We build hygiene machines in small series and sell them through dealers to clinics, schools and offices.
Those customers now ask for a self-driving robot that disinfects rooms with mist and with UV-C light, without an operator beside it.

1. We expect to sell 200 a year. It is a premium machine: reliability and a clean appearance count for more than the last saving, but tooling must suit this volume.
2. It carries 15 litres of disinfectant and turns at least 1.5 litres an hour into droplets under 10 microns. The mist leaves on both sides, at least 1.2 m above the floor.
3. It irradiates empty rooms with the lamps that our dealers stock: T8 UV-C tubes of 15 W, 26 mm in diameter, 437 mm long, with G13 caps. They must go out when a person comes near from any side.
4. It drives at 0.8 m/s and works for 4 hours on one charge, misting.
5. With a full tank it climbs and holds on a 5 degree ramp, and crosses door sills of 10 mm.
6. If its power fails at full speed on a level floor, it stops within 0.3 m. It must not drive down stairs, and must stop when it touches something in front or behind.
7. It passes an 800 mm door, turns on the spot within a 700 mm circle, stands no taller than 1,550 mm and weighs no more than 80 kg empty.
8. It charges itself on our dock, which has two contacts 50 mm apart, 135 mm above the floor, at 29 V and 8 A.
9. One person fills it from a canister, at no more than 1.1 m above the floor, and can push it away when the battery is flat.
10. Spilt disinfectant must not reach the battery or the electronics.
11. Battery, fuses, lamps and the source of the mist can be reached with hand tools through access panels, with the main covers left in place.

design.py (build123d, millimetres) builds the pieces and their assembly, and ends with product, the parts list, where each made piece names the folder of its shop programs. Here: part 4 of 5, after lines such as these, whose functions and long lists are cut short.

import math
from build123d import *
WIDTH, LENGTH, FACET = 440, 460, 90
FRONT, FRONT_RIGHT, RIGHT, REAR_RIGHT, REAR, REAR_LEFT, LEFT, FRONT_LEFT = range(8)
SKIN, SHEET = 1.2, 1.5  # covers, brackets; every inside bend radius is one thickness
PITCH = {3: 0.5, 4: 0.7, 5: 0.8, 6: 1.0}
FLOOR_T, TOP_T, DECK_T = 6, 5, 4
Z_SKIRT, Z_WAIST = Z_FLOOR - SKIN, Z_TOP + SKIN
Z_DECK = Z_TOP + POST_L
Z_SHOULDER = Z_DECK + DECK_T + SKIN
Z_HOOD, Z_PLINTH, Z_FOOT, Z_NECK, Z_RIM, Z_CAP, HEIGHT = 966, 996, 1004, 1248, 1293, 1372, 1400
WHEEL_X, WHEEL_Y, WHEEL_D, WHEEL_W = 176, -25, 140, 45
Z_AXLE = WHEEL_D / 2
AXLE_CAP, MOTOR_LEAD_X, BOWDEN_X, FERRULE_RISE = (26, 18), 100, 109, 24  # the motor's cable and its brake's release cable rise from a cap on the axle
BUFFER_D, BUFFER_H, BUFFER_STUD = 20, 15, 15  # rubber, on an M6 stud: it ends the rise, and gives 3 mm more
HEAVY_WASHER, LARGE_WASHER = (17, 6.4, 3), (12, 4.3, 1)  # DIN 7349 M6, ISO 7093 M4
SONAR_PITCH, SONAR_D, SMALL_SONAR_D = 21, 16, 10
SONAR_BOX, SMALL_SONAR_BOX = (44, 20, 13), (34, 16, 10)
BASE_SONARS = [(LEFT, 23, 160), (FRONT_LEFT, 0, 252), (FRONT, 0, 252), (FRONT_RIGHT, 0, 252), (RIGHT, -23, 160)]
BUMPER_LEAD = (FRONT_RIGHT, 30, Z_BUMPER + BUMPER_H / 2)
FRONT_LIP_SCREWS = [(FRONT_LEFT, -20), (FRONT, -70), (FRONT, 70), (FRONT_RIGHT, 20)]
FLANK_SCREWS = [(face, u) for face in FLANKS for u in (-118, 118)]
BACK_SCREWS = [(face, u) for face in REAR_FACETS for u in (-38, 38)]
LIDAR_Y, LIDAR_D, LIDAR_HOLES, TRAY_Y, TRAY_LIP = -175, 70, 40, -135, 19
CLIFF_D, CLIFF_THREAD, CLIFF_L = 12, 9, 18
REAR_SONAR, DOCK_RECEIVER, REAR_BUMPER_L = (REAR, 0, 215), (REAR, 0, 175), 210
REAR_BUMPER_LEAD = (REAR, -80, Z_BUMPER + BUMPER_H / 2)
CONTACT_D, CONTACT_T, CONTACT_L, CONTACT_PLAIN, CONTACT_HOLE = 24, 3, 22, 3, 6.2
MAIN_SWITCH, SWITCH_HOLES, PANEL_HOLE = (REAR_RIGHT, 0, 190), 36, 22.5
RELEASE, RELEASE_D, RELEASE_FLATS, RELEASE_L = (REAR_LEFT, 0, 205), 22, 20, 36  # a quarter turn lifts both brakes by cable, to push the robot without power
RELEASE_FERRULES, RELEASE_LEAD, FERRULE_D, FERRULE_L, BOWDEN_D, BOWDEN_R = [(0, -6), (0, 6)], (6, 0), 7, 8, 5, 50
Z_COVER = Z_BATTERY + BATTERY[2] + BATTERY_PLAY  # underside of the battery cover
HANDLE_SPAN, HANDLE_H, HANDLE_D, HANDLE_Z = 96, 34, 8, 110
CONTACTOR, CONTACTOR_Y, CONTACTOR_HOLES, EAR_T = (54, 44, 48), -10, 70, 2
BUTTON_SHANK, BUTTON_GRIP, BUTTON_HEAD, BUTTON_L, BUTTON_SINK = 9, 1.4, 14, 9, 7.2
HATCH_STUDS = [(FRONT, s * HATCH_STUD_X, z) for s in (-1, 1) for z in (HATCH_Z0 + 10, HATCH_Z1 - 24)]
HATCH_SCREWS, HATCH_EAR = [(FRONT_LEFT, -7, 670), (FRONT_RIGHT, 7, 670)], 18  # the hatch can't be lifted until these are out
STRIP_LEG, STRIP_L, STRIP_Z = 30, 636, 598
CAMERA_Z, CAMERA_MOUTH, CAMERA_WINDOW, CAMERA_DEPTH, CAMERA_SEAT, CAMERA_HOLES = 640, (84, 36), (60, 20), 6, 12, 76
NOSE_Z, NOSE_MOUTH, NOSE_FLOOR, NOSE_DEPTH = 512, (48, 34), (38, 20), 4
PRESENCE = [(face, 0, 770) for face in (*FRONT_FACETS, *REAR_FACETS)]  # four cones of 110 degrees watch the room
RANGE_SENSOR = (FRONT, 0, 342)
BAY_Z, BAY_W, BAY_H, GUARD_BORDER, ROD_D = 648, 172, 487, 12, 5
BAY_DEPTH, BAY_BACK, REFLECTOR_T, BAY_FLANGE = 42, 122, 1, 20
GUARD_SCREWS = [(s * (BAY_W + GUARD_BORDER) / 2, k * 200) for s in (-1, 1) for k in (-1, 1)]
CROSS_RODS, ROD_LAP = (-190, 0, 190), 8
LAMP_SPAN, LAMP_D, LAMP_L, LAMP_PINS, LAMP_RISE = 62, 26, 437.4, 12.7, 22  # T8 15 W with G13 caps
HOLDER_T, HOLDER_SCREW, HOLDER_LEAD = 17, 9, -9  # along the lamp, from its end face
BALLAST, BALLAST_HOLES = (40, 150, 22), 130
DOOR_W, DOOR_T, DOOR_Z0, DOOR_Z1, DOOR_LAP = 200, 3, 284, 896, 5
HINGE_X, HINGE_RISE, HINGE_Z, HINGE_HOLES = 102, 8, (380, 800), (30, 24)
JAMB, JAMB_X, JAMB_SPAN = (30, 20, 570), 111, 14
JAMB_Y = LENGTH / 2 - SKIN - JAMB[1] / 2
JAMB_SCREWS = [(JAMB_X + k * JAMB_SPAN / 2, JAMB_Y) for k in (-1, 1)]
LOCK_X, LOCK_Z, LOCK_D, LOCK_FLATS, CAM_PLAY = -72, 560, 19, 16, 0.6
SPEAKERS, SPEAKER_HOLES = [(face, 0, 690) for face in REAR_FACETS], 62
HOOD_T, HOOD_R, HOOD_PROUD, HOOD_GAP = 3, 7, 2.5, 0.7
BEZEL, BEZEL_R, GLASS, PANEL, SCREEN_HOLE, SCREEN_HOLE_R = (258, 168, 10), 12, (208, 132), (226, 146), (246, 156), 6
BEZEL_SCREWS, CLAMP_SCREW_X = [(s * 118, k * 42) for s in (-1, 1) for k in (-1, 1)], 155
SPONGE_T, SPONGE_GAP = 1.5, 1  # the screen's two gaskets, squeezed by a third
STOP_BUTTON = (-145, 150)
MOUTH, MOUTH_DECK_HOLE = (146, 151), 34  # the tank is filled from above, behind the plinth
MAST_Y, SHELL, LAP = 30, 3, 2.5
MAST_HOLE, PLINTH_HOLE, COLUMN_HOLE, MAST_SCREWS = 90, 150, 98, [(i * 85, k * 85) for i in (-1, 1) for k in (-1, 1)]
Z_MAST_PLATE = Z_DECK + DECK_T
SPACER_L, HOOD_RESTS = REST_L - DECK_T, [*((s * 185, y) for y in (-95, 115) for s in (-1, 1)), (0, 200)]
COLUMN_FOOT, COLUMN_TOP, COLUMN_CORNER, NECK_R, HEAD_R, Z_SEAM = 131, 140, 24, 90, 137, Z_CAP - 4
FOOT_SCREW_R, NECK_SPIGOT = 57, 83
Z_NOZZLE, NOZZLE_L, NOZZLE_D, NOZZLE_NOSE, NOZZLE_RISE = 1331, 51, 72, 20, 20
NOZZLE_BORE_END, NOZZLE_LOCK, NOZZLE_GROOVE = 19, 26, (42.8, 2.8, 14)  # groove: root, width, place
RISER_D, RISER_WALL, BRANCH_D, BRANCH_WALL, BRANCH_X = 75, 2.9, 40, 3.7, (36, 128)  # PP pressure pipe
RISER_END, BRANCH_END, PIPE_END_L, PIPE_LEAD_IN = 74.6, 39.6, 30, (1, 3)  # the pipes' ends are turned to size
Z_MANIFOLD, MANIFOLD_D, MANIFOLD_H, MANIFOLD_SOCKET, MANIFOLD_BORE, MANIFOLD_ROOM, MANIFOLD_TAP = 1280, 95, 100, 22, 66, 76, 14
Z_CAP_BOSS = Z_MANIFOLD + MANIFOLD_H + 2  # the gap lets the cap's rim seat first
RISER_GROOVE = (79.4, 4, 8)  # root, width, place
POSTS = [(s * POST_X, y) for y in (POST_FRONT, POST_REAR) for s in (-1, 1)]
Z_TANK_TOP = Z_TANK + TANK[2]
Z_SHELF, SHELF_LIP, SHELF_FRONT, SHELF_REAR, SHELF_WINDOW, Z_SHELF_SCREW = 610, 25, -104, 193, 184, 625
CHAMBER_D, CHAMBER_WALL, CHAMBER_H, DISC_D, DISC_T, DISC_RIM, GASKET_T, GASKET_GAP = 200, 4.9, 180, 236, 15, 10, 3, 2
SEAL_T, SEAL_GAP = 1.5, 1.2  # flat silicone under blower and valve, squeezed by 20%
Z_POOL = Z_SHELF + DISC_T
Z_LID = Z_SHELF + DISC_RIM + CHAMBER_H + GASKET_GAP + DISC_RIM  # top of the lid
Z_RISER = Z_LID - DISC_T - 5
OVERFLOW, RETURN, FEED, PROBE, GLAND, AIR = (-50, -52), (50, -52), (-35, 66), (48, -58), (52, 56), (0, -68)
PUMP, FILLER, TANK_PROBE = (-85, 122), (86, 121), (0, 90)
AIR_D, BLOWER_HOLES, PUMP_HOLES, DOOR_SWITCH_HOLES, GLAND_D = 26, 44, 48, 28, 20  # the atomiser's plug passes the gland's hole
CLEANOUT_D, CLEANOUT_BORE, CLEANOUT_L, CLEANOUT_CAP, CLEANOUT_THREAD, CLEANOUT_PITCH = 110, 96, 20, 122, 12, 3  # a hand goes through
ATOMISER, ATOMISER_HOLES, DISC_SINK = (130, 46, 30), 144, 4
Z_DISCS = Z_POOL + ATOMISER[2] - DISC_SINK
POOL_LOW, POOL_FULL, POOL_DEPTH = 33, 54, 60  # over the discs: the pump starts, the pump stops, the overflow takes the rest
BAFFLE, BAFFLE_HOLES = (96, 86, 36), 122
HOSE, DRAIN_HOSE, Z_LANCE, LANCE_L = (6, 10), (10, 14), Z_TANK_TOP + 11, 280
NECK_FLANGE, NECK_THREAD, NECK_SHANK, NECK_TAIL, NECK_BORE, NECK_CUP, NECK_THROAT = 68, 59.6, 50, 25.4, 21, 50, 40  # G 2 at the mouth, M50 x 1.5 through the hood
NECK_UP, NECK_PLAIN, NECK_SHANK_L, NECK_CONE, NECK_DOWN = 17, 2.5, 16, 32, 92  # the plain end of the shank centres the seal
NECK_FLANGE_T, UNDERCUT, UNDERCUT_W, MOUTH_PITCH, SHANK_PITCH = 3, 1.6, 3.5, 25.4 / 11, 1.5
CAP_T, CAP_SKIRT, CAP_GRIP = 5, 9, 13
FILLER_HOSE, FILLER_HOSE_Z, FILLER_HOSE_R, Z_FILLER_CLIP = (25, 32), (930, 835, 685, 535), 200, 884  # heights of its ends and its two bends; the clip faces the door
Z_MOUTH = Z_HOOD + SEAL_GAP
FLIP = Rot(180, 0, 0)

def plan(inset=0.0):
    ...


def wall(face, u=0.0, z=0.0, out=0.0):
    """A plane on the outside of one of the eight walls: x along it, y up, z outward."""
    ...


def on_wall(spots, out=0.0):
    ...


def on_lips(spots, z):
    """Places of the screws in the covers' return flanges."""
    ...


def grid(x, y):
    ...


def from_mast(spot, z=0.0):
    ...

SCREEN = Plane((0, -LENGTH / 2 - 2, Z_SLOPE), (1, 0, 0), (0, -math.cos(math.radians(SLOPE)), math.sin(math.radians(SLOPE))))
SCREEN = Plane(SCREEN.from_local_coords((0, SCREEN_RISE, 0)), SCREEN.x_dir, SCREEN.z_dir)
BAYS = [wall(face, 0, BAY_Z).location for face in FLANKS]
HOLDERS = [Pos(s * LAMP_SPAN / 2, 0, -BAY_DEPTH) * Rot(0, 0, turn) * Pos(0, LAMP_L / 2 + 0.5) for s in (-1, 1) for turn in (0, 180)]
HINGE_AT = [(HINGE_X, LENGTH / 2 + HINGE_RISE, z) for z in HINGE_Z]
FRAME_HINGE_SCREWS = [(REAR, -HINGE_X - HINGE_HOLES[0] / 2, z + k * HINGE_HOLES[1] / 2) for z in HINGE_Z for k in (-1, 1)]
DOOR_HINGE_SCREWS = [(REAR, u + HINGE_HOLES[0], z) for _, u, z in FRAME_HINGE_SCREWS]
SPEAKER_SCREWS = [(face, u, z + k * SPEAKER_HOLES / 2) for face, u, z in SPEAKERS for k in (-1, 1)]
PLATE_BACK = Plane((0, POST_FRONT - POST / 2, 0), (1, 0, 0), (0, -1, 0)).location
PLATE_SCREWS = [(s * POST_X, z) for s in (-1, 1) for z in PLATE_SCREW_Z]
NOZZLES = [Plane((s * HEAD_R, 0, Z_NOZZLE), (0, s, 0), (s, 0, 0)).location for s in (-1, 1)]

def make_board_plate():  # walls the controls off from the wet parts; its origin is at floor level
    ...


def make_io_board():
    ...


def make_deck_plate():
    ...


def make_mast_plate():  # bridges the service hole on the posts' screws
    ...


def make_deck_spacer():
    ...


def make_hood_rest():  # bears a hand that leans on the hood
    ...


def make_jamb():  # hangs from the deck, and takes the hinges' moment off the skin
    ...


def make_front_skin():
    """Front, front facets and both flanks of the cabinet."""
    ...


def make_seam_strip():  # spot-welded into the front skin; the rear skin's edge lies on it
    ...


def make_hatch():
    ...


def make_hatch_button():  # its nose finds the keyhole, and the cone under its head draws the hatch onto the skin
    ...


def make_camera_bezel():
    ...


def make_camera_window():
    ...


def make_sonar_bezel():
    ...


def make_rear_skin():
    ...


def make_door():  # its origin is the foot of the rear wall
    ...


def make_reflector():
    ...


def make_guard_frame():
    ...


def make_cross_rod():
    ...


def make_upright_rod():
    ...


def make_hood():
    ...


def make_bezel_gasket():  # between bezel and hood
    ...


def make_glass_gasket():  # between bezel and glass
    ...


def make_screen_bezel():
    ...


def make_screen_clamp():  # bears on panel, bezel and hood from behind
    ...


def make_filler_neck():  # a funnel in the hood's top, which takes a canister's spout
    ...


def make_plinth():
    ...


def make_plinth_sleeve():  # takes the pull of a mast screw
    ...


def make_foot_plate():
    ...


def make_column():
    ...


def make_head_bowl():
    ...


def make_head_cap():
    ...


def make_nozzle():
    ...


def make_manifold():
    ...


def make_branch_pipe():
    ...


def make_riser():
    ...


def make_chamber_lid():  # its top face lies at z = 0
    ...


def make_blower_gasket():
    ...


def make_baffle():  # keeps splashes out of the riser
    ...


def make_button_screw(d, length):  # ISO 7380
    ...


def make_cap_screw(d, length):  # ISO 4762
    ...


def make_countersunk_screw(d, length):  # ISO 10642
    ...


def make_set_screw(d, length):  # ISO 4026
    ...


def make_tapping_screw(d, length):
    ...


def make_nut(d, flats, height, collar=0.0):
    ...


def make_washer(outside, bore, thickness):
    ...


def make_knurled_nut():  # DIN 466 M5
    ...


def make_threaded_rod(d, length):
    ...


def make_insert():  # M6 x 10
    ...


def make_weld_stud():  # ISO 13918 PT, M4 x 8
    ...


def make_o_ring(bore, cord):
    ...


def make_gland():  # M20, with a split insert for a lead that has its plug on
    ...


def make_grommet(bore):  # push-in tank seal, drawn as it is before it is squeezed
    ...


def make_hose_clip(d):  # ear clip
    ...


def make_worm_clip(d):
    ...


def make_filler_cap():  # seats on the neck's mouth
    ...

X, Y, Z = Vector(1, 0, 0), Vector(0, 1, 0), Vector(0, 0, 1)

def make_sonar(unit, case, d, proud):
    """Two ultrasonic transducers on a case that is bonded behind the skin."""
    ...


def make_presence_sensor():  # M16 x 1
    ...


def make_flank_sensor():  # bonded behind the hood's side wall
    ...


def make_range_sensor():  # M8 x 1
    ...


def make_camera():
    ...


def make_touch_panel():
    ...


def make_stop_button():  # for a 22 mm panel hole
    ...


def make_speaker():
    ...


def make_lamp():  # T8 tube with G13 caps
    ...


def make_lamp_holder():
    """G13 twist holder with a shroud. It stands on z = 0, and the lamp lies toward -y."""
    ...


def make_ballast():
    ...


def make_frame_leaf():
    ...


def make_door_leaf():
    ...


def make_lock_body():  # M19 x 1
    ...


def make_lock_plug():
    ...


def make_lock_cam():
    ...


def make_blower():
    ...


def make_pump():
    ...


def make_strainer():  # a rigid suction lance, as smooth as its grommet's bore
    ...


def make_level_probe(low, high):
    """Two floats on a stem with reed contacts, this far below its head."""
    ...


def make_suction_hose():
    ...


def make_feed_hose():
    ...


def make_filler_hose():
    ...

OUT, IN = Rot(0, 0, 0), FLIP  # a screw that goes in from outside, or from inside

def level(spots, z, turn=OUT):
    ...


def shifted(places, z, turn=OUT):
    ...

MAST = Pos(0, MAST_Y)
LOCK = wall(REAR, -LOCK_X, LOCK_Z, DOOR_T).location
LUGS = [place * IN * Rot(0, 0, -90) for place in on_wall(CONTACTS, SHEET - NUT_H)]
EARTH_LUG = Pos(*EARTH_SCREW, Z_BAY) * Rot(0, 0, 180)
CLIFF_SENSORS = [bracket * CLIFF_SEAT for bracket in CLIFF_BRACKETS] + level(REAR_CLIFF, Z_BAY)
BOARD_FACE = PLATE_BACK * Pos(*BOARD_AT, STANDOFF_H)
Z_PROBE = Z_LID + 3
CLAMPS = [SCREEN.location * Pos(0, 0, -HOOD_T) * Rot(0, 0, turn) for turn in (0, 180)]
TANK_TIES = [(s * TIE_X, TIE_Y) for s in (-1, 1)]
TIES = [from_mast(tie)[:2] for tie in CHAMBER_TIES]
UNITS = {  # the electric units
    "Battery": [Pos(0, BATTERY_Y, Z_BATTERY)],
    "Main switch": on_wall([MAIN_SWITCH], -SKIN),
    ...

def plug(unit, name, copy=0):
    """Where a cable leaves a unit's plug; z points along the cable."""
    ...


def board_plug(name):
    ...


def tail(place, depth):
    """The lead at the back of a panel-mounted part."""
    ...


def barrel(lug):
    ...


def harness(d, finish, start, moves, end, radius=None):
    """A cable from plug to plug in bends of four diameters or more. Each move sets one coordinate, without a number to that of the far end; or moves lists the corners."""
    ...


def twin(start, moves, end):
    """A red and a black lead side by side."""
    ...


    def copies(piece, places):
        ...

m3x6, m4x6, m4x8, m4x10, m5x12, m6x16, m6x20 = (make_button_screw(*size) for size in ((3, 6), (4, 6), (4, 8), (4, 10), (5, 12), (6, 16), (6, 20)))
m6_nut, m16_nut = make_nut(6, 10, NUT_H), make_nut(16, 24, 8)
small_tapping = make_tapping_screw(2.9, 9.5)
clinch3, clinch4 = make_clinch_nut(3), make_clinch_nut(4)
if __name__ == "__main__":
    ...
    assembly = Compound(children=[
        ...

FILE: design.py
        MAST * Pos(0, 0, Z_LID) * make_chamber_lid(),  # Chamber lid-1
        MAST * Pos(0, 0, Z_RISER) * make_riser(),  # Riser-1
        MAST * Pos(0, 0, Z_LID - DISC_T) * make_baffle(),  # Baffle-1
        *copies(m4x10, [MAST * Pos(k * BAFFLE_HOLES / 2, 0, Z_LID - DISC_T - REFLECTOR_T) * IN for k in (-1, 1)]),  # Baffle screw
        *copies(make_blower(), UNITS["Blower"]),  # Blower
        UNITS["Blower"][0] * Pos(0, 0, -(SEAL_GAP + SEAL_T) / 2) * make_blower_gasket(),  # Blower gasket-1
        *copies(make_cap_screw(4, 25), [UNITS["Blower"][0] * Pos(k * BLOWER_HOLES / 2, 0, -SEAL_GAP - DISC_T) * IN for k in (-1, 1)]),  # Blower screw
        Pos(from_mast(GLAND, Z_LID)) * make_gland(),  # Gland-1
        Pos(from_mast(PROBE, Z_PROBE)) * make_level_probe(Z_PROBE - Z_DISCS - POOL_LOW, Z_PROBE - Z_DISCS - POOL_FULL),  # Chamber probe-1
        *copies(make_threaded_rod(5, 225), level(TIES, Z_SHELF + 219)),  # Tie rod
        *copies(make_nut(5, 8, 4.7), level(TIES, Z_SHELF + DISC_RIM)),  # Tie nut
        *copies(make_knurled_nut(), level(TIES, Z_LID)),  # Lid nut
        *copies(make_pump(), UNITS["Pump"]),  # Pump
        Pos(from_mast(PUMP, Z_LANCE)) * make_suction_hose(),  # Suction hose-1
        Pos(from_mast(PUMP, Z_LANCE)) * make_strainer(),  # Strainer-1
        make_feed_hose(),  # Feed hose-1
        *copies(make_hose_clip(HOSE[1]), [Pos(from_mast(PUMP, z)) for z in (Z_LANCE + 7, Z_SHELF - 16, Z_SHELF + 86)]),  # Hose clip
        make_filler_hose(),  # Filler hose-1
        Pos(*MOUTH, Z_FILLER_CLIP) * Rot(0, 0, 60) * make_worm_clip(FILLER_HOSE[1]),  # Filler clip-1
        Pos(*MOUTH, Z_MOUTH) * make_filler_neck(),  # Filler neck-1
        Pos(*MOUTH, Z_HOOD + (SEAL_GAP - SEAL_T) / 2) * make_washer(NECK_FLANGE - 2, NECK_SHANK + 0.5, SEAL_T),  # Filler seal-1
        Pos(*MOUTH, Z_HOOD - HOOD_T) * IN * make_nut(NECK_SHANK, 60, 8),  # Filler nut-1
        Pos(*MOUTH, Z_MOUTH + NECK_UP) * make_filler_cap(),  # Filler cap-1
        PLATE_BACK * make_board_plate(),  # Board plate-1
        *copies(m5x12, [PLATE_BACK * place for place in level(PLATE_SCREWS, SHEET)]),  # Plate screw
        BOARD_FACE * make_io_board(),  # IO board-1
        Pos(0, 0, Z_DECK) * make_deck_plate(),  # Deck plate-1
        Pos(0, 0, Z_MAST_PLATE) * make_mast_plate(),  # Mast plate-1
        *copies(m6x20, level(POSTS, Z_MAST_PLATE + DECK_T)),  # Deck screw
        *copies(make_deck_spacer(), [MAST * place for place in level(MAST_SCREWS, Z_MAST_PLATE + DECK_T)]),  # Deck spacer
        *copies(make_hood_rest(), level(HOOD_RESTS, Z_MAST_PLATE)),  # Hood rest
        *copies(m5x12, [MAST * place for place in level(MAST_SCREWS, Z_MAST_PLATE, IN)] + level(HOOD_RESTS, Z_DECK, IN)),  # Spacer screw
        make_front_skin(),  # Front skin-1
        *copies(make_seam_strip(), [Pos(0, 0, STRIP_Z) * Rot(0, turn, 0) for turn in (0, 180)]),  # Seam strip
        make_hatch(),  # Hatch-1
        *copies(make_weld_stud(), shifted(on_wall(HATCH_STUDS), 0, IN)),  # Hatch stud
        *copies(make_hatch_button(), shifted(on_wall(HATCH_STUDS), 0, IN)),  # Hatch button
        *copies(clinch4, shifted(on_wall(HATCH_SCREWS), -SKIN, IN)),  # Hatch clinch nut
        *copies(m4x6, on_wall(HATCH_SCREWS, SKIN)),  # Hatch screw
        wall(FRONT, 0, CAMERA_Z, SKIN) * make_camera_bezel(),  # Camera bezel-1
        wall(FRONT, 0, CAMERA_Z, SKIN - CAMERA_DEPTH - 1) * make_camera_window(),  # Camera window-1
        *copies(make_camera(), UNITS["Camera"]),  # Camera
        *copies(small_tapping, [UNITS["Camera"][0] * Pos(k * CAMERA_HOLES / 2, 0, -EAR_T) * IN for k in (-1, 1)]),  # Camera screw
        wall(FRONT, 0, NOSE_Z, SKIN) * make_sonar_bezel(),  # Sonar bezel-1
        *copies(make_sonar("Small sonar", SMALL_SONAR_BOX, SMALL_SONAR_D, SKIN + 0.3), UNITS["Small sonar"]),  # Small sonar
        *copies(make_presence_sensor(), on_wall(PRESENCE)),  # Presence sensor
        *copies(m16_nut, shifted(on_wall(PRESENCE), -SKIN, IN)),  # Presence nut
        *copies(make_flank_sensor(), UNITS["Flank sensor"]),  # Flank sensor
        wall(*RANGE_SENSOR) * make_range_sensor(),  # Range sensor-1
        wall(*RANGE_SENSOR, -SKIN).location * IN * make_nut(8, 13, 4),  # Range nut-1
        *copies(make_reflector(), BAYS),  # Reflector
        *copies(clinch3, [bay * Pos(x, y, -SKIN - REFLECTOR_T) * IN for bay in BAYS for x, y in GUARD_SCREWS]),  # Guard clinch nut
        *copies(make_lamp_holder(), [bay * place for bay in BAYS for place in HOLDERS]),  # Lamp holder
        *copies(make_button_screw(3, 8), [bay * place * Pos(0, HOLDER_SCREW, -REFLECTOR_T) * IN for bay in BAYS for place in HOLDERS]),  # Holder screw
        *copies(make_lamp(), [bay * Pos(s * LAMP_SPAN / 2, 0, LAMP_RISE - BAY_DEPTH) * Rot(90, 0, 0) for bay in BAYS for s in (-1, 1)]),  # UV lamp
        *copies(make_ballast(), UNITS["Ballast"]),  # Ballast
        *copies(m3x6, [bay * Pos(0, k * BALLAST_HOLES / 2, -BAY_DEPTH) for bay in BAYS for k in (-1, 1)]),  # Ballast screw
        *copies(make_guard_frame(), BAYS),  # Guard frame
        *copies(make_cross_rod(), [bay * Pos(0, y, SHEET + ROD_D / 2) * Rot(0, 90, 0) for bay in BAYS for y in CROSS_RODS]),  # Cross rod
        *copies(make_upright_rod(), [bay * Pos(s * LAMP_SPAN / 2, 0, SHEET - ROD_D / 2) * Rot(90, 0, 90) for bay in BAYS for s in (-1, 1)]),  # Upright rod
        *copies(m3x6, [bay * Pos(x, y, SHEET) for bay in BAYS for x, y in GUARD_SCREWS]),  # Guard screw
        make_rear_skin(),  # Rear skin-1
        *copies(make_cap_screw(4, 6), on_lips(FLANK_SCREWS + FRONT_LIP_SCREWS + BACK_SCREWS, Z_WAIST)),  # Waist screw
        *copies(m4x6, on_lips(FLANK_SCREWS + BACK_SCREWS, Z_SHOULDER)),  # Shoulder screw
        *copies(make_speaker(), UNITS["Speaker"]),  # Speaker
        *copies(m3x6, on_wall(SPEAKER_SCREWS)),  # Speaker screw
        wall(REAR) * make_door(),  # Door-1
        *copies(make_frame_leaf(), [Pos(at) for at in HINGE_AT]),  # Frame leaf
        *copies(make_door_leaf(), [Pos(at) for at in HINGE_AT]),  # Door leaf
        Pos(JAMB_X, JAMB_Y, Z_DECK) * make_jamb(),  # Jamb-1
        *copies(m6x16, level(JAMB_SCREWS, Z_SHOULDER)),  # Jamb screw
        *copies(clinch4, shifted(on_wall(DOOR_HINGE_SCREWS), 0, IN)),  # Hinge clinch nut
        *copies(make_countersunk_screw(4, 16), on_wall(FRAME_HINGE_SCREWS, HINGE_RISE)),  # Frame leaf screw
        *copies(make_countersunk_screw(4, 12), on_wall(DOOR_HINGE_SCREWS, HINGE_RISE)),  # Door leaf screw
        LOCK * make_lock_body(),  # Lock body-1
        LOCK * Pos(0, 0, -DOOR_T) * IN * make_nut(LOCK_D, 22, 3),  # Lock nut-1
        LOCK * make_lock_plug(),  # Lock plug-1
        LOCK * make_lock_cam(),  # Lock cam-1
        LOCK * Pos(0, 0, -14.2) * IN * make_washer(*LARGE_WASHER),  # Cam washer-1
        LOCK * Pos(0, 0, -15.2) * IN * m4x8,  # Cam screw-1
        make_hood(),  # Hood-1
        SCREEN * make_screen_bezel(),  # Screen bezel-1
        SCREEN.location * Pos(0, 0, SPONGE_GAP - SPONGE_T) * make_bezel_gasket(),  # Bezel gasket-1
        SCREEN.location * Pos(0, 0, BEZEL[2] - 2 - SPONGE_T) * make_glass_gasket(),  # Glass gasket-1
        *copies(make_touch_panel(), UNITS["Touch panel"]),  # Touch panel
        *copies(make_screen_clamp(), CLAMPS),  # Screen clamp
        *copies(clinch3, [clamp * Pos(CLAMP_SCREW_X, 0, -SHEET) * IN for clamp in CLAMPS]),  # Screen clinch nut
        *copies(small_tapping, [SCREEN.location * Pos(x, y, -HOOD_T - SHEET) * IN for x, y in BEZEL_SCREWS]),  # Bezel screw
        *copies(m3x6, [clamp * Pos(CLAMP_SCREW_X, 0, HOOD_T) for clamp in CLAMPS]),  # Screen screw
        Pos(*STOP_BUTTON, Z_HOOD) * make_stop_button(),  # Stop button-1
        Pos(*STOP_BUTTON, Z_HOOD - HOOD_T) * IN * make_nut(22, 27, 5),  # Stop nut-1
        Pos(0, MAST_Y, Z_HOOD) * make_grommet(RISER_D),  # Riser grommet-1
        MAST * make_plinth(),  # Plinth-1
        *copies(make_plinth_sleeve(), [MAST * place for place in level(MAST_SCREWS, Z_HOOD)]),  # Plinth sleeve
        MAST * Pos(0, 0, Z_PLINTH) * make_foot_plate(),  # Foot plate-1
        *copies(make_countersunk_screw(5, 55), [MAST * place for place in level(MAST_SCREWS, Z_FOOT)]),  # Mast screw
        MAST * make_column(),  # Column-1
        *copies(make_tapping_screw(3.5, 19), [MAST * Pos(0, 0, Z_PLINTH) * place * IN for place in PolarLocations(FOOT_SCREW_R, 4)]),  # Column screw
        MAST * make_head_bowl(),  # Head bowl-1
        MAST * Pos(0, 0, Z_MANIFOLD) * make_manifold(),  # Manifold-1
        MAST * Pos(0, 0, Z_MANIFOLD + RISER_GROOVE[2] + RISER_GROOVE[1] / 2) * make_o_ring(74, 3),  # Riser seal-1
        *copies(make_branch_pipe(), [MAST * Pos(s * BRANCH_X[0], 0, Z_NOZZLE) * Rot(0, s * 90, 0) for s in (-1, 1)]),  # Branch pipe
        *copies(make_nozzle(), [MAST * place for place in NOZZLES]),  # Nozzle
        *copies(make_o_ring(39, 2), [MAST * place for place in shifted(NOZZLES, -NOZZLE_GROOVE[2] - NOZZLE_GROOVE[1] / 2)]),  # Nozzle seal
        *copies(make_set_screw(5, 12), [MAST * Pos(s * (HEAD_R - NOZZLE_LOCK), 0, Z_NOZZLE + BRANCH_END / 2 + 12) for s in (-1, 1)]),  # Nozzle screw
        MAST * Pos(0, 0, Z_CAP_BOSS + 10) * make_threaded_rod(6, 25),  # Cap stud-1
        MAST * Pos(0, 0, Z_CAP_BOSS) * IN * make_insert(),  # Cap insert-1
        MAST * make_head_cap(),  # Head cap-1
    ])

    WHITE, BLACK, WHITE_ABS, BLACK_ABS = "#eeeeee paint", "#26272b paint", "#eeeeee plastic", "#121216 plastic"
    ZINC, STAINLESS, DARK = "zinc steel", "stainless steel", "blackened steel"

    def made(folder, material, finish, **more):
        return {"folder": folder, "material": material, "finish": finish, **more}

    def unit(name, finish, material, grams, **more):
        return {"bought": name, "finish": finish, "material": material, "grams": grams, **more}

    def thread(male, d, pitch, z0, z1, at=(0, 0)):
        return {"male": male, "d": d, "pitch": pitch, "from": [*at, z0], "to": [*at, z1]}

    def tapped_holes(d, spots, depth):
        return [thread(False, d, PITCH[d], 0, -depth, at) for at in spots]

    def named(piece, first=1, last=None):
        return [f"{piece}-{k}" for k in range(first, (last or first) + 1)]

    def put(names, way=Z, travel=30, **more):
        return {"put": [names] if isinstance(names, str) else names, "from": list(way), "travel": travel, **more}

    def lead_in(name, *moves):
        return {"put": [name], "path": [list(move) for move in moves]}

    def first(name):
        return {"put": [name]}

    def group(name, *steps):
        return {"group": name, "steps": list(steps)}

    def each_wall(piece, spots, way=1, travel=20, start=1):
        """One step for each copy, square to its wall, from outside or (-1) inside."""
        return [put(f"{piece}-{k}", wall(spot[0]).z_dir * way, travel) for k, spot in enumerate(spots, start)]

    HUB_MOTOR = "brushless hub servo motor 5.5 inch 24 V 150 W with 1024-line encoder, Hall sensors and a spring-applied 4 N m brake with cable hand release"
    HAND_RELEASE = "quarter-turn control for two Bowden cables, 22 mm panel hole, latching at both ends, with NC switch 24 V 1 A"
    CASTER, HINGE, CAM_LOCK, COCK_NAME = "swivel plate caster 50 mm 40 kg", "offset butt hinge 44 x 40", "quarter-turn cam lock 19 mm", "PP angle plug cock 10 mm"
    pieces = {
        "Floor plate": made("floor_plate", "mild steel S235", BLACK),
        "Top plate": made("top_plate", "aluminium 5052-H32", "black anodised aluminium", threads=[thread(False, 6, 1, 0, TOP_T, at) for at in TANK_TIES]),
        "Pillar": made("pillar", "free-cutting steel 11SMnPb30", ZINC),
        "Guide": made("guide", "hardened shaft steel", "steel"),
        "Bump washer": made("bump_washer", "rubber NR", "black rubber"),
        "Suspension spring": made("suspension_spring", "spring steel", DARK),
        "Wheel carrier": made("wheel_carrier", "aluminium 6061-T6", "black anodised aluminium"),
        "Bump stop": made("bump_stop", "acetal (POM)", "#e8e2c8 plastic"),
        "Cliff bracket": made("cliff_bracket", "steel DC01", BLACK),
        "Axle clamp": made("axle_clamp", "mild steel S235", DARK),
        "Battery pad": made("battery_pad", "foam", "#303030 foam"),
        "Battery door": made("battery_door", "steel DC01", BLACK),
        "Battery cover": made("battery_cover", "galvanised steel DX51D", ZINC),
        "Battery drawer": made("battery_drawer", "galvanised steel DX51D", ZINC),
        "Battery stop": made("battery_stop", "galvanised steel DX51D", ZINC),
        "Lidar tray": made("lidar_tray", "steel DC01", BLACK),
        "Base cover": made("base_cover", "steel DC01", BLACK),
        "Front skirt": made("front_skirt", "steel DC01", BLACK),
        "Base band": made("base_band", "steel DC01", BLACK),
        "Charging block": made("charging_block", "acetal (POM)", "black plastic"),
        "Charging contact": made("charging_contact", "copper", "nickel", threads=[thread(True, 6, 1, -CONTACT_PLAIN, -CONTACT_L)]),
        "Post": made("post", "aluminium 6063-T6", "aluminium"),
        "Drip tray": made("drip_tray", "PVC", "#8d9196 plastic"),
        "Drip pipe": made("drip_pipe", "PVC", "#8d9196 plastic"),
        "Tank": made("tank", "HDPE", "#e6e6dc plastic"),
        "Tank bar": made("tank_bar", "galvanised steel DX51D", ZINC),
        "Shelf": made("shelf", "stainless steel 304", STAINLESS),
        "Chamber floor": made("chamber_floor", "PP", "#d9d5c5 plastic"),
        "Chamber wall": made("chamber_wall", "PP", "#d9d5c5 plastic"),
        "Chamber lid": made("chamber_lid", "PP", "#d9d5c5 plastic"),
        "Chamber gasket": made("chamber_gasket", "foam", "#b5452f foam"),  # closed-cell silicone sponge
        "Blower gasket": made("blower_gasket", "silicone", "#b5452f rubber"),
        "Overflow pipe": made("overflow_pipe", "PP", "#d9d5c5 plastic"),
        "Riser": made("riser", "PP", "#d9d5c5 plastic"),
        "Baffle": made("baffle", "stainless steel 316", STAINLESS),
        "Board plate": made("board_plate", "galvanised steel DX51D", ZINC),
        "IO board": made("io_board", "FR4", "green"),
        "Deck plate": made("deck_plate", "aluminium 5052-H32", "aluminium"),
        "Mast plate": made("mast_plate", "aluminium 5052-H32", "aluminium"),
        "Deck spacer": made("deck_spacer", "aluminium 6061-T6", "aluminium"),
        "Hood rest": made("hood_rest", "aluminium 6061-T6", "aluminium"),
        "Jamb": made("jamb", "aluminium 6063-T6", "aluminium"),
        "Seam strip": made("seam_strip", "steel DC01", WHITE),
        "Front skin": made("front_skin", "steel DC01", WHITE),
        "Hatch": made("hatch", "steel DC01", WHITE),
        "Hatch button": made("hatch_button", "stainless steel 303", STAINLESS, threads=[thread(False, 4, 0.7, (BUTTON_SINK - 4) / 2, BUTTON_L)]),
        "Camera bezel": made("camera_bezel", "PA12", WHITE),
        "Camera window": made("camera_window", "PC", "#0c0c12 plastic"),
        "Sonar bezel": made("sonar_bezel", "PA12", WHITE),
        "Reflector": made("reflector", "stainless steel 304", "polished stainless steel"),
        "Guard frame": made("guard_frame", "stainless steel 304", "polished stainless steel"),
        "Cross rod": made("cross_rod", "stainless steel 304", "polished stainless steel"),
        "Upright rod": made("upright_rod", "stainless steel 304", "polished stainless steel"),
        "Rear skin": made("rear_skin", "steel DC01", WHITE),
        "Door": made("door", "aluminium 5052-H32", WHITE),
        "Hood": made("hood", "ABS", BLACK_ABS),
        "Screen bezel": made("screen_bezel", "PA12", WHITE),
        "Bezel gasket": made("bezel_gasket", "foam", "#303030 foam"),  # closed-cell EPDM sponge, like the next
        "Glass gasket": made("glass_gasket", "foam", "#303030 foam"),
        "Screen clamp": made("screen_clamp", "galvanised steel DX51D", ZINC),
        "Filler neck": made("filler_neck", "PP", "black plastic", threads=[thread(True, NECK_THREAD, MOUTH_PITCH, NECK_FLANGE_T + UNDERCUT_W, NECK_UP), thread(True, NECK_SHANK, SHANK_PITCH, -NECK_PLAIN, -NECK_SHANK_L)]),
        "Plinth": made("plinth", "ABS", BLACK_ABS),
        "Plinth sleeve": made("plinth_sleeve", "ABS", BLACK_ABS),
        "Foot plate": made("foot_plate", "ABS", WHITE_ABS),
        "Column": made("column", "ABS", WHITE_ABS),
        "Head bowl": made("head_bowl", "ABS", WHITE_ABS),
        "Head cap": made("head_cap", "ABS", WHITE_ABS),
        "Manifold": made("manifold", "PP", "#d9d5c5 plastic", threads=[thread(False, 6, 1, MANIFOLD_H, MANIFOLD_H - MANIFOLD_TAP)]),
        "Branch pipe": made("branch_pipe", "PP", "#d9d5c5 plastic"),
        "Nozzle": made("nozzle", "PP", "#101012 plastic"),
        "Hub stator": unit(HUB_MOTOR, DARK, "steel", 1900),
        "Hub wheel": unit(HUB_MOTOR, "black rubber", "rubber", 1300),
        "Caster plate": unit(CASTER, DARK, "steel", 85),
        "Caster fork": unit(CASTER, DARK, "steel", 75),
        "Caster wheel": unit(CASTER, "#24449a plastic", "TPU", 45),
        "Guide bush": unit("sealed linear ball bush LME16LUU", "steel", "steel", 115),
        "Buffer": unit("rubber buffer 20 x 15, 55 Shore A, stud M6 x 15", "black rubber", "rubber NR", 12, threads=[thread(True, 6, 1, 0, BUFFER_STUD)]),
        "Circlip": unit("circlip DIN 471 for a 26 mm shaft", DARK, "spring steel", 2, flexible=True),
        "Cliff sensor": unit("time-of-flight cliff sensor M12 5 V, range 1 m", "black plastic", "PBT", 15, threads=[thread(True, CLIFF_D, 1, 0, -CLIFF_THREAD)]),
        "Drawer handle": unit("bow handle 96 x 34, M4", STAINLESS, "stainless steel 304", 55, threads=tapped_holes(4, [(k * HANDLE_SPAN / 2, 0) for k in (-1, 1)], -10)),
        "Battery": unit("LiFePO4 battery pack 25.6 V 40 Ah with BMS protection and RS-485 fuel gauge, thermistor, 40 A fuse and a fused charge port behind a blocking diode", "#2a5ca8 plastic", "ABS", 9500),
        "Motor driver": unit("two-channel servo driver 24 V 15 A, 30 A peak, CAN, with logic supply, brake outputs, safety edge and inhibit inputs", "black anodised aluminium", "aluminium", 430),
        "Router": unit("Wi-Fi router 9-36 V 3 W", "#50545a plastic", "ABS", 90),
        "Computer": unit("fanless navigation computer with IMU 9-36 V 15 W", "aluminium", "aluminium", 750),
        "Fuse block": unit("seven-way blade fuse block with negative bus 32 V 60 A", "#2b2b2b plastic", "PBT", 160),
        "Contactor": unit("DC contactor 24 V 50 A with coil diode", "#3c3c3c plastic", "PBT", 190),
        "Main switch": unit("battery isolator switch 48 V 50 A", "#b3231c plastic", "PA6", 95, threads=tapped_holes(4, [(k * SWITCH_HOLES / 2, 0) for k in (-1, 1)], 11)),
        "Lidar": unit("2D lidar 25 m 5 V 2.5 W", "black plastic", "PC", 190, threads=tapped_holes(3, grid(LIDAR_HOLES, LIDAR_HOLES), 7)),
        "Bumper": unit("self-adhesive safety edge switch 20 x 18", "#2e3036 rubber", "rubber EPDM", 170),
        "Rear bumper": unit("self-adhesive safety edge switch 20 x 18, 210 long", "#2e3036 rubber", "rubber EPDM", 70),
        "Dock receiver": unit("infrared dock receiver M16 5 V", "#1a1a1c plastic", "ABS", 12, threads=[thread(True, 16, 1, 0, -24)]),
        "Release body": unit(HAND_RELEASE, "chrome", "zinc", 75, threads=[thread(True, RELEASE_D, 1, 0, -RELEASE_L)]),
        "Release lever": unit(HAND_RELEASE, "#d8b020 paint", "zinc", 55),
        "Release nut": unit("steel lock nut M22x1", ZINC, "steel", 8, threads=[thread(False, RELEASE_D, 1, 0, 5)]),
        "Sonar": unit("ultrasonic range sensor 16 mm 5 V RS-485", "aluminium", "aluminium", 20),
        "Small sonar": unit("ultrasonic range sensor 10 mm 5 V RS-485", "#303034 plastic", "ABS", 15),
        "Presence sensor": unit("PIR presence sensor M16 24 V, 110 degrees, with relay output", "#1a1a1c plastic", "ABS", 12, threads=[thread(True, 16, 1, 0, -24)]),
        "Flank sensor": unit("microwave presence sensor 5.8 GHz 24 V, 150 degrees, with relay output", "white plastic", "ABS", 12),
        "Range sensor": unit("infrared range sensor M8 5 V", "#1a1a1c plastic", "ABS", 8, threads=[thread(True, 8, 1, 0, -22)]),
        "Camera": unit("depth camera USB 5 V 2 W", "black plastic", "ABS", 60),
        "Touch panel": unit("9 inch touch panel computer with amplifier 9-36 V 10 W", "#35315a plastic", "glass", 850),
        "Speaker": unit("loudspeaker 50 mm 4 ohm 3 W", "black plastic", "ABS", 55, threads=tapped_holes(3, [(0, k * SPEAKER_HOLES / 2) for k in (-1, 1)], 4)),
        "Stop button": unit("emergency stop switch 22 mm, two NC contacts 5 A", "#d2401e plastic", "PA6", 45, threads=[thread(True, 22, 1, 0, -16)]),
        "Stop nut": unit("lock nut M22x1", "black plastic", "PA6", 2, threads=[thread(False, 22, 1, 0, 5)]),
        "Door switch": unit("door interlock switch 24 V 3 A, plunger with 8 mm travel", "black plastic", "PBT", 18),
        "UV lamp": unit("UV-C germicidal lamp T8 G13 15 W", "clear", "glass", 75),
        "Lamp holder": unit("G13 lamp holder 2 A", "white plastic", "PBT", 22, threads=tapped_holes(3, [(0, HOLDER_SCREW)], -9)),
        "Ballast": unit("electronic ballast 24 V for 2 x 15 W", "aluminium", "aluminium", 130, threads=tapped_holes(3, [(0, k * BALLAST_HOLES / 2) for k in (-1, 1)], 5)),
        "Atomiser": unit("three-head ultrasonic atomiser 1.7 MHz 24 V 150 W IP67", STAINLESS, "stainless steel 316", 620),
        "Blower": unit("centrifugal blower fan 24 V 12 W with inlet filter", "black plastic", "PBT", 130, threads=tapped_holes(4, [(k * BLOWER_HOLES / 2, 0) for k in (-1, 1)], -10)),
        "Pump": unit("solenoid pump 24 V 8 W 0.3 l/min", "#303844 plastic", "PP", 160),
        "Return valve": unit("solenoid valve 24 V 5 W, normally closed", "#303844 plastic", "PP", 95, threads=[thread(True, 12, 1.5, 0, 16)]),
        "Tank probe": unit("two-point float switch 260 mm", "white plastic", "PP", 31),
        "Chamber probe": unit("two-point float switch 145 mm", "white plastic", "PP", 22),
        "Strainer": unit("suction lance 10 x 280 with strainer, for 6 mm hose", "white plastic", "PP", 17),
        "Tank socket": unit("weld-in clean-out socket DN 110", "#e6e6dc plastic", "HDPE", 38, threads=[thread(True, CLEANOUT_D, CLEANOUT_PITCH, 0, -CLEANOUT_THREAD - 2)]),
        "Chamber socket": unit("weld-in clean-out saddle DN 110 for 200 mm pipe", "#d9d5c5 plastic", "PP", 40, threads=[thread(True, CLEANOUT_D, CLEANOUT_PITCH, 0, -CLEANOUT_THREAD - 2)]),
        "Cleanout cap": unit("screw cap DN 110", "#8d9196 plastic", "PP", 75, threads=[thread(False, CLEANOUT_D, CLEANOUT_PITCH, 0, -CLEANOUT_THREAD)]),
        "Cleanout seal": unit("flat seal DN 110 x 1.5 silicone", "#b5452f rubber", "silicone", 2),
        "Cock body": unit(COCK_NAME, "#8d9196 plastic", "PP", 8),
        "Cock plug": unit(COCK_NAME, "#2a5ca8 plastic", "PP", 3),
        "Spill valve": unit("angle check valve 10 mm, opens at 10 mbar", "#8d9196 plastic", "PP", 7),
        "Filler cap": unit("lockable tank cap G 2 with seal and vent membrane", "black plastic", "PP", 55, threads=[thread(False, NECK_THREAD, MOUTH_PITCH, 0, -CAP_SKIRT)]),
        "Filler seal": unit("flat seal 50.5 x 66 x 1.5 silicone", "black rubber", "silicone", 3),
        "Filler hose": unit("silicone hose 25 x 32", "#dfe6e6 rubber", "silicone", 150, tube=FILLER_HOSE[1]),
        "Filler clip": unit("worm-drive hose clip 25 to 40 mm", STAINLESS, "stainless steel 316", 17),
        "Spill hose": unit("silicone hose 10 x 14", "#dfe6e6 rubber", "silicone", 18, tube=DRAIN_HOSE[1]),
        "Suction hose": unit("silicone hose 6 x 10", "#dfe6e6 rubber", "silicone", 3, tube=HOSE[1]),
        "Feed hose": unit("silicone hose 6 x 10", "#dfe6e6 rubber", "silicone", 19, tube=HOSE[1]),
        "Drain hose": unit("silicone hose 10 x 14", "#dfe6e6 rubber", "silicone", 39, tube=DRAIN_HOSE[1]),
        "Drain pickup": unit("silicone elbow 10 x 14", "#dfe6e6 rubber", "silicone", 4),
        "Hose clip": unit("ear hose clip 10 mm", STAINLESS, "stainless steel 316", 2),
        "Drain clip": unit("ear hose clip 14 mm", STAINLESS, "stainless steel 316", 2),
        "Hose holder": unit("snap-in pipe clip 14 mm", "black plastic", "PP", 2),
        "Gland": unit("split cable gland M20", "#8d9196 plastic", "PA6", 12, threads=[thread(True, GLAND_D, 1.5, 0, -9)]),
        "Riser grommet": unit("pipe grommet 75 mm FKM", "black rubber", "rubber FKM", 20),
        "Filler grommet": unit("tank grommet 32 mm FKM", "black rubber", "rubber FKM", 9),
        "Pipe grommet": unit("tank grommet 20 mm FKM", "black rubber", "rubber FKM", 6),
        "Hose grommet": unit("tank grommet 10 mm FKM", "black rubber", "rubber FKM", 3),
        "Trunk grommet": unit("oval cable grommet 54 x 22", "black rubber", "rubber EPDM", 3),
        "Filler nut": unit("lock nut M50x1.5", "black plastic", "PA6", 10, threads=[thread(False, NECK_SHANK, SHANK_PITCH, 0, 8)]),
        "Frame leaf": unit(HINGE, "chrome", "zinc", 35),
        "Door leaf": unit(HINGE, "chrome", "zinc", 28),
        "Lock body": unit(CAM_LOCK, "chrome", "zinc", 22, threads=[thread(True, LOCK_D, 1, 0, -12)]),
        "Lock plug": unit(CAM_LOCK, "chrome", "zinc", 9, threads=[thread(False, 4, 0.7, -14, -6)]),
        "Lock cam": unit("cranked cam for a cam lock, 36 mm", ZINC, "steel", 11),
        "Lock nut": unit("lock nut M19x1", ZINC, "steel", 3, threads=[thread(False, LOCK_D, 1, 0, 3)]),
        "Strut washer": unit("DIN7349 M6 heavy washer", ZINC, "steel", 5),
        "Cam washer": unit("ISO7093 M4 washer", ZINC, "steel", 1),
        "Contact lug": unit("right-angle ring terminal M6 2.5 mm2", "nickel", "copper", 3),
        "Earth lug": unit("right-angle ring terminal M4 2.5 mm2", "nickel", "copper", 2),
        "Valve seal": unit("flat seal 12 x 24 x 1.5 silicone", "#b5452f rubber", "silicone", 1),
        "Hatch stud": unit("weld stud ISO 13918 PT M4x8", "steel", "steel", 1, threads=[thread(True, 4, 0.7, 0.8, 8.8)]),
        "Riser seal": {"bought": "ORING 74x3", "material": "rubber FKM"},
        "Nozzle seal": {"bought": "ORING 39x2", "material": "rubber FKM"},
        # Every machine screw in metal has a thread-locking patch; M6 takes 5 N m, and screws that clamp plastics 0.5 N m.
        **{name: {"bought": size, "finish": DARK} for name, size in {
            "Clamp screw": "ISO4762 M6x25", "Caster screw": "ISO7380 M6x8", "Cover screw": "ISO7380 M4x6", "Rear screw": "ISO7380 M4x10", "Screen screw": "ISO7380 M3x6",
            "Battery screw": "ISO7380 M4x8", "Battery door screw": "ISO7380 M4x6", "Cliff screw": "ISO7380 M4x6", "Hem screw": "ISO4762 M4x5",
        }.items()},

        **{name: {"bought": size, "finish": STAINLESS, "material": "stainless steel 316"} for name, size in {
            "Atomiser screw": "ISO4762 M4x10", "Baffle screw": "ISO7380 M4x10", "Blower screw": "ISO4762 M4x25", "Guard screw": "ISO7380 M3x6", "Ballast screw": "ISO7380 M3x6",
            "Mast screw": "ISO10642 M5x55", "Tie rod": "ROD M5x225", "Tie nut": "ISO4032 M5", "Lid nut": "DIN466 M5", "Cap stud": "ROD M6x25", "Nozzle screw": "ISO4026 M5x12",
            "Shelf screw": "ISO7380 M5x12", "Shelf unit screw": "ISO7380 M3x6", "Hatch screw": "ISO7380 M4x6", "Skirt screw": "ISO7380 M3x6",
        }.items()},
        # The type for stainless sheet: age-hardened A286 of about 32 HRC, for annealed 304 up to 90 HRB
        **{name: {"bought": size, "finish": STAINLESS, "material": "stainless steel A286, age-hardened"} for name, size in {
            "Tie clinch nut": "CLINCH M5", "Shelf clinch nut": "CLINCH M3", "Guard clinch nut": "CLINCH M3",
        }.items()},
        **{name: {"bought": size} for name, size in {
            "Strut screw": "ISO7380 M6x16", "Post screw": "ISO7380 M6x16", "Floor screw": "ISO7380 M4x6", "Shoulder screw": "ISO7380 M4x6",
            "Tray screw": "ISO7380 M4x6", "Waist screw": "ISO4762 M4x6", "Cam screw": "ISO7380 M4x8", "Lidar screw": "ISO7380 M3x10", "Standoff screw": "ISO7380 M3x6",
            "Holder screw": "ISO7380 M3x8", "Speaker screw": "ISO7380 M3x6",
            "Plate screw": "ISO7380 M5x12", "Spacer screw": "ISO7380 M5x12", "Bump stop screw": "ISO7380 M6x20", "Handle screw": "ISO7380 M4x8", "Catch screw": "ISO7380 M4x6",
            "Frame leaf screw": "ISO10642 M4x16", "Door leaf screw": "ISO10642 M4x12", "Deck screw": "ISO7380 M6x20", "Jamb screw": "ISO7380 M6x16",
            "Camera screw": "TAPPING 2.9x9.5", "Bezel screw": "TAPPING 2.9x9.5", "Column screw": "TAPPING 3.5x19",
            "Tank rod": "ROD M6x305", "Rod nut": "ISO4032 M6", "Tank nut": "ISO7040 M6", "Contact nut": "ISO4032 M6",
            "Presence nut": "ISO4035 M16x1", "Dock nut": "ISO4035 M16x1", "Cliff nut": "ISO4035 M12x1", "Range nut": "ISO4035 M8x1",
            "Standoff": "STANDOFF M3x8", "Hinge clinch nut": "CLINCH M4", "Hatch clinch nut": "CLINCH M4",
            "Screen clinch nut": "CLINCH M3", "Skirt clinch nut": "CLINCH M3", "Base clinch nut": "CLINCH M4", "Cap insert": "INSERT M6x10",
        }.items()},
    }

    # Supply rails and what hangs on them
    #   25.6 V, 40 A: battery (its BMS and fuse inside), main switch, fuse block, and back from its negative bus, which is bonded to the floor plate.
    #     Struts and screws on bare seats carry that bond on to the skins.
    #     The dock charges at 29 V, 8 A through the rear contacts; a diode in the pack keeps them dead at other times. The pack's gauge reports charge and charging current to the computer.
    #   25.6 V, 25 A fuse: contactor, the driver's power stage, both hub motors (6 A rated, 15 A peak each) and their brake coils (0.4 A each); all of a motor's leads share one cable.
    #   25.6 V, 3 A fuses: contactor coil, the driver's logic, computer (lidar, cliff sensors, dock receiver and base sonars on its 5 V; CAN to the driver), router, touch panel (camera, speakers).
    #   25.6 V, 15 A fuse: IO board, which fuses its thin branches itself. Behind its stop relay: atomiser 6 A, and on 1 A each blower 0.5 A, pump 0.3 A and return valve 0.2 A, each on a transistor.
    #     Behind its lamp relay, whose coil runs through the door switch, the four presence sensors and both flank sensors: two ballasts, 1.4 A on 2 A each, and from them the lamp holders.
    #     The controller reads that chain and the lamps' rail: it latches a trip until it is cleared on the screen, and drops the stop relay if the lamp relay sticks.
    #   5 V, 0.5 A from the IO board's converter: its controller, both float probes, the range sensor and the hatch's sonars.
    #   The stop button's first contact drops the contactor, its second the stop relay: it and the door switch carry coil currents only.
    #   Without the contactor, whatever the cause, the springs close both brakes: 114 N at the tyres stops the full robot in 0.24 m with its casters down, and holds it on a 5 degree ramp (74 N).
    #     The release lever lifts both brakes through two Bowden cables and needs no supply; while it is turned, its switch bars the driver's power stage.
    #     The driver ramps its speed at 0.5 m/s2.
    #   Each safety edge is wired to the driver, which brakes and bars that direction by itself. Within 1 m of what lidar or sonars see, the robot slows to 0.2 m/s, and within 0.2 m of what stands in its path to 0.05 m/s. On slopes it keeps to 0.4 m/s. It takes sills at 0.2 m/s, and backs off for a new run if it has stopped on one.
    #   Red leads and their black returns are single cores, 6 mm2 at the battery and 4 mm2 to the driver; grey supply cables and signal cables have two cores or more.
    #   The cable ties, and the loops that let hatch, battery door and hood come away to their plugs, are left out
    PLUS, MINUS, POWER, SIGNAL, DATA = "#b3231c rubber", "black rubber", "#6b6f76 rubber", "black rubber", "#2a5ca8 rubber"

    def motor_cable(side, s, moves):
        """Leaves through the axle's cap, and rises in a free bow that takes up the suspension's travel."""
        bow = [[f"{side} carrier", [s * MOTOR_LEAD_X, WHEEL_Y, Z_AXLE + FERRULE_RISE], list(Z)]]
        cable = harness(6, SIGNAL, Pos(s * (MOTOR_LEAD_X - 3), WHEEL_Y + 40, Z_COVER - 10), moves, plug("Motor driver", side))
        return {**cable, "through": bow + cable["through"]}

    def release_cable(side, s, top, *corners):
        """A Bowden cable from the axle's cap to the release lever; its upright run and first bend rise and fall with the wheel."""
        start = Pos(s * BOWDEN_X, WHEEL_Y, Z_AXLE + FERRULE_RISE)
        end = tail(wall(*RELEASE).location * Pos(RELEASE_FERRULES[s > 0]), RELEASE_L + FERRULE_L)
        way = [(s * BOWDEN_X, WHEEL_Y, top), *corners, (end * Pos(0, 0, BOWDEN_R)).position]
        return riding(f"{side} carrier", harness(BOWDEN_D, "#55585e rubber", start, way, end, BOWDEN_R), 3)

    def riding(body, cable, count=None):
        """The first points of the cable, or all, move with that body."""
        lifted = [[body, at, way] for _, at, way in cable["through"][:count]]
        return {**cable, "through": lifted + cable["through"][len(lifted):]}

    def round_corner(face, z):
        """Where a cable that follows the walls turns at the start of that wall."""
        return (*plan(SKIN + 7)[face], z)

    def lamp_lead(bay, k):
        start = BAYS[bay] * HOLDERS[k] * Pos(0, HOLDER_LEAD, -3) * FLIP
        s, way = ((-1, 1), (-1, -1), (1, 1), (1, -1))[k]
        corners = [(LAMP_SPAN / 2, LAMP_L / 2 + 0.5 + HOLDER_LEAD), (LAMP_SPAN / 2, 170), (40, 130), (40, 30)]
        return harness(2.5, "white rubber", start, [(BAYS[bay] * Pos(s * x, way * y, -BAY_DEPTH - REFLECTOR_T - 12)).position for x, y in corners], plug("Ballast", k, bay))

    z_band, z_flank, x_flank = BASE_SONARS[2][2], BASE_SONARS[0][2], WIDTH / 2 - SKIN - 7
    stop_leads = [tail(Pos(*STOP_BUTTON, Z_HOOD) * Pos(k * 4, 0), 52) for k in (-1, 1)]
    cables = [
        motor_cable("left", -1, "z y x"),
        motor_cable("right", 1, "z y114 x147 y x"),
        release_cable("left", -1, 199),
        release_cable("right", 1, 230, (-72, 64, 211)),
        *(lamp_lead(bay, k) for bay in (0, 1) for k in range(4)),
        harness(3, SIGNAL, plug("Sonar", "b", 0), [(-x_flank, -80, z_flank), (-x_flank, -80, z_band), round_corner(FRONT_LEFT, z_band)], plug("Sonar", "a", 1)),
        harness(3, SIGNAL, plug("Sonar", "b", 1), [round_corner(FRONT, z_band)], plug("Sonar", "a", 2)),
        harness(3, SIGNAL, plug("Sonar", "b", 2), [round_corner(FRONT_RIGHT, z_band)], plug("Sonar", "a", 3)),
        harness(3, SIGNAL, plug("Sonar", "b", 3), [round_corner(RIGHT, z_band), (x_flank, -80, z_band), (x_flank, -80, z_flank)], plug("Sonar", "a", 4)),
        harness(6, POWER, Pos(GLAND[0], MAST_Y + ATOMISER[1] / 2 + 4, Z_POOL + 15) * Rot(-90, 0, 0), [from_mast(GLAND, Z_POOL + 15)], Pos(from_mast(GLAND, Z_LID + 22)) * FLIP),
        harness(3, SIGNAL, plug("Computer", "cliff 1"), "z285 x-87 z x y", CLIFF_SENSORS[0] * Pos(0, 0, CLIFF_L)),
        harness(3, SIGNAL, plug("Computer", "cliff 2"), "x-132 z285 y-153 x-81 y-127 z x y", CLIFF_SENSORS[1] * Pos(0, 0, CLIFF_L)),
        harness(3, SIGNAL, plug("Computer", "cliff 3"), "x-132 y-153 z549 x-102 y-120 z258 y60 x z171 y z", CLIFF_SENSORS[2] * Pos(0, 0, CLIFF_L)),
        harness(3, SIGNAL, plug("Computer", "cliff 4"), "x-132 y-159 z549 x-96 y-120 z258 y z210 x z", CLIFF_SENSORS[3] * Pos(0, 0, CLIFF_L)),
        harness(6, PLUS, plug("Battery", "plus"), "y192 x129 y129 x201 z129 x y z", plug("Main switch", "in")),
        harness(6, PLUS, plug("Main switch", "out"), "z252 x66 y x114 z534 x171 z x", plug("Fuse block", "in")),
        harness(6, MINUS, plug("Battery", "minus"), "y192 x-102 z240 y60 x-36 y-120 x-84 z291 y-192 x z y", plug("Fuse block", "minus")),
        harness(7, POWER, plug("Fuse block", "board"), "x177 z489 x93 y-222 z x y", board_plug("supply")),
        harness(5, PLUS, plug("Fuse block", "drives"), "x156 y-183 z276 x99 y-114 z x y", plug("Contactor", "in")),
        harness(5, PLUS, plug("Contactor", "out"), "y66 x-123 z177 y210 z x y", plug("Motor driver", "supply")),
        harness(5, MINUS, plug("Fuse block", "drives minus"), "x162 y-72 z375 y-114 x111 z234 y144 z171 y207 z x y", plug("Motor driver", "minus")),
        harness(3, "#6aa02a rubber", plug("Fuse block", "earth"), "x150 y-180 z279 y x117 z252 x168 z x", barrel(EARTH_LUG)),
        harness(4, PLUS, plug("Battery", "charge plus"), "y195 z y", barrel(LUGS[0])),
        harness(4, MINUS, plug("Battery", "charge minus"), "y195 z y", barrel(LUGS[1])),
        harness(3.5, POWER, plug("Fuse block", "coil"), "y-204 z276 x93 y-114 z240 x z204 y z", plug("Contactor", "coil feed")),
        harness(3.5, POWER, plug("Fuse block", "logic"), "x153 y-198 z282 x87 y-114 z252 y z x", plug("Motor driver", "logic")),
        harness(3.5, POWER, plug("Fuse block", "computer"), "z630 y-168 x z y", plug("Computer", "supply")),
        harness(3.5, POWER, plug("Fuse block", "router"), "z630 y-162 z600 x147 y z x", plug("Router", "supply")),
        harness(3.5, POWER, plug("Fuse block", "screen"), "z630 x27 z x y", plug("Touch panel", "supply")),
        harness(3.5, DATA, plug("Computer", "bus"), "x-153 y-114 z369 x-114 z249 x-75 y x z", plug("Motor driver", "bus")),
        harness(3.5, DATA, plug("Computer", "battery"), "y-171 x-90 z468 y-120 z258 y201 z x y", plug("Battery", "data")),
        harness(4, DATA, plug("Computer", "lidar"), "x-138 z285 y-159 x-75 y z x", plug("Lidar", "usb")),
        harness(4, DATA, plug("Computer", "net"), "z y-93 x y", plug("Router", "net")),
        harness(4, DATA, plug("Computer", "screen"), "z705 y-105 x y z", plug("Touch panel", "net")),
        harness(3.5, DATA, plug("Computer", "host"), "y-171 x-30 y-132 z x y", board_plug("host")),
        harness(3, SIGNAL, plug("Computer", "sonar"), "y-168 x-84 z549 y-120 x-108 z258 y33 x z y", plug("Sonar", "a", 0)),
        harness(3, SIGNAL, plug("Sonar", "b", 4), "y126 z240 x48 y z x", plug("Sonar", "a", 5)),
        harness(3, SIGNAL, plug("Computer", "dock"), "z570 x-156 y-102 z276 y-126 x-111 z204 x-78 y192 x z y", tail(wall(*DOCK_RECEIVER, SHEET).location, 24)),
        harness(3, SIGNAL, plug("Motor driver", "front edge"), "x99 z258 y-84 z y x", tail(wall(*BUMPER_LEAD).location, 0)),  # under the top plate, clear of the right wheel's travel
        harness(3, SIGNAL, plug("Motor driver", "rear edge"), "x108 z y198 x y", tail(wall(*REAR_BUMPER_LEAD, SHEET).location, 0)),
        harness(3, SIGNAL, plug("Motor driver", "release"), "z246 y108 x z y", tail(wall(*RELEASE).location * Pos(RELEASE_LEAD), RELEASE_L)),
        harness(3.5, SIGNAL, stop_leads[0], "z816 x-117 y-120 z x y", plug("Contactor", "coil")),
        harness(3.5, SIGNAL, stop_leads[1], "z846 x-111 z816 y-135 z x y", board_plug("stop")),
        harness(6, POWER, Pos(from_mast(GLAND, Z_LID + 22)), "x156 y-84 z y x", board_plug("atomiser")),
        harness(4, POWER, plug("Ballast", "supply", 0), "z y x", board_plug("ballast left")),
        harness(4, POWER, plug("Ballast", "supply", 1), "z369 x126 y x z", board_plug("ballast right")),
        *twin(plug("Pump", "lead"), "x-171 y30 z y-141 x y", board_plug("pump")),
        *twin(plug("Blower", "lead"), "y-66 x24 y-138 z x y", board_plug("blower")),
        *twin(plug("Return valve", "lead"), "y-66 x174 z540 y-132 x z y", board_plug("valve")),
        harness(3, SIGNAL, plug("Door switch", "lead"), "y-99 z369 y x z", board_plug("door")),
        harness(3, SIGNAL, Pos(from_mast(TANK_PROBE, Z_TANK_TOP + 9)), "y-60 x y-99 z366 y z", board_plug("tank level")),
        harness(3, SIGNAL, Pos(from_mast(PROBE, Z_PROBE + 6)), "x21 y z537 x75 z486 x z", board_plug("chamber level")),
        harness(3.5, SIGNAL, tail(wall(*PRESENCE[0]).location, 24), "y-132 x-117 z543 y-162 x y z", board_plug("presence front left")),
        harness(3.5, SIGNAL, tail(wall(*PRESENCE[1]).location, 24), "x123 z x y", board_plug("presence front right")),
        harness(3.5, SIGNAL, tail(wall(*PRESENCE[2]).location, 24), "x-105 y-132 z660 y-162 x z546 y z", board_plug("presence rear left")),
        harness(3.5, SIGNAL, tail(wall(*PRESENCE[3]).location, 24), "y128 x118 y-156 z549 x z y", board_plug("presence rear right")),
        harness(3.5, SIGNAL, plug("Flank sensor", "lead", 0), "x-162 y-147 z x y", board_plug("presence left flank")),
        harness(3.5, SIGNAL, plug("Flank sensor", "lead", 1), "x162 y-147 z600 x192 z x y", board_plug("presence right flank")),
        harness(3, SIGNAL, tail(wall(*RANGE_SENSOR).location, 22), "y z381 x-24 z x", board_plug("range")),
        riding("hatch", harness(3, SIGNAL, plug("Small sonar", "b", 0), "z y-180 x-120 y x", plug("Small sonar", "a", 2))),
        riding("hatch", harness(3, SIGNAL, plug("Small sonar", "b", 2), "y-165 z594 x y z", plug("Small sonar", "a", 1))),
        riding("hatch", harness(3, SIGNAL, plug("Small sonar", "b", 1), "z600 x132 z x y", board_plug("sonar")), 2),
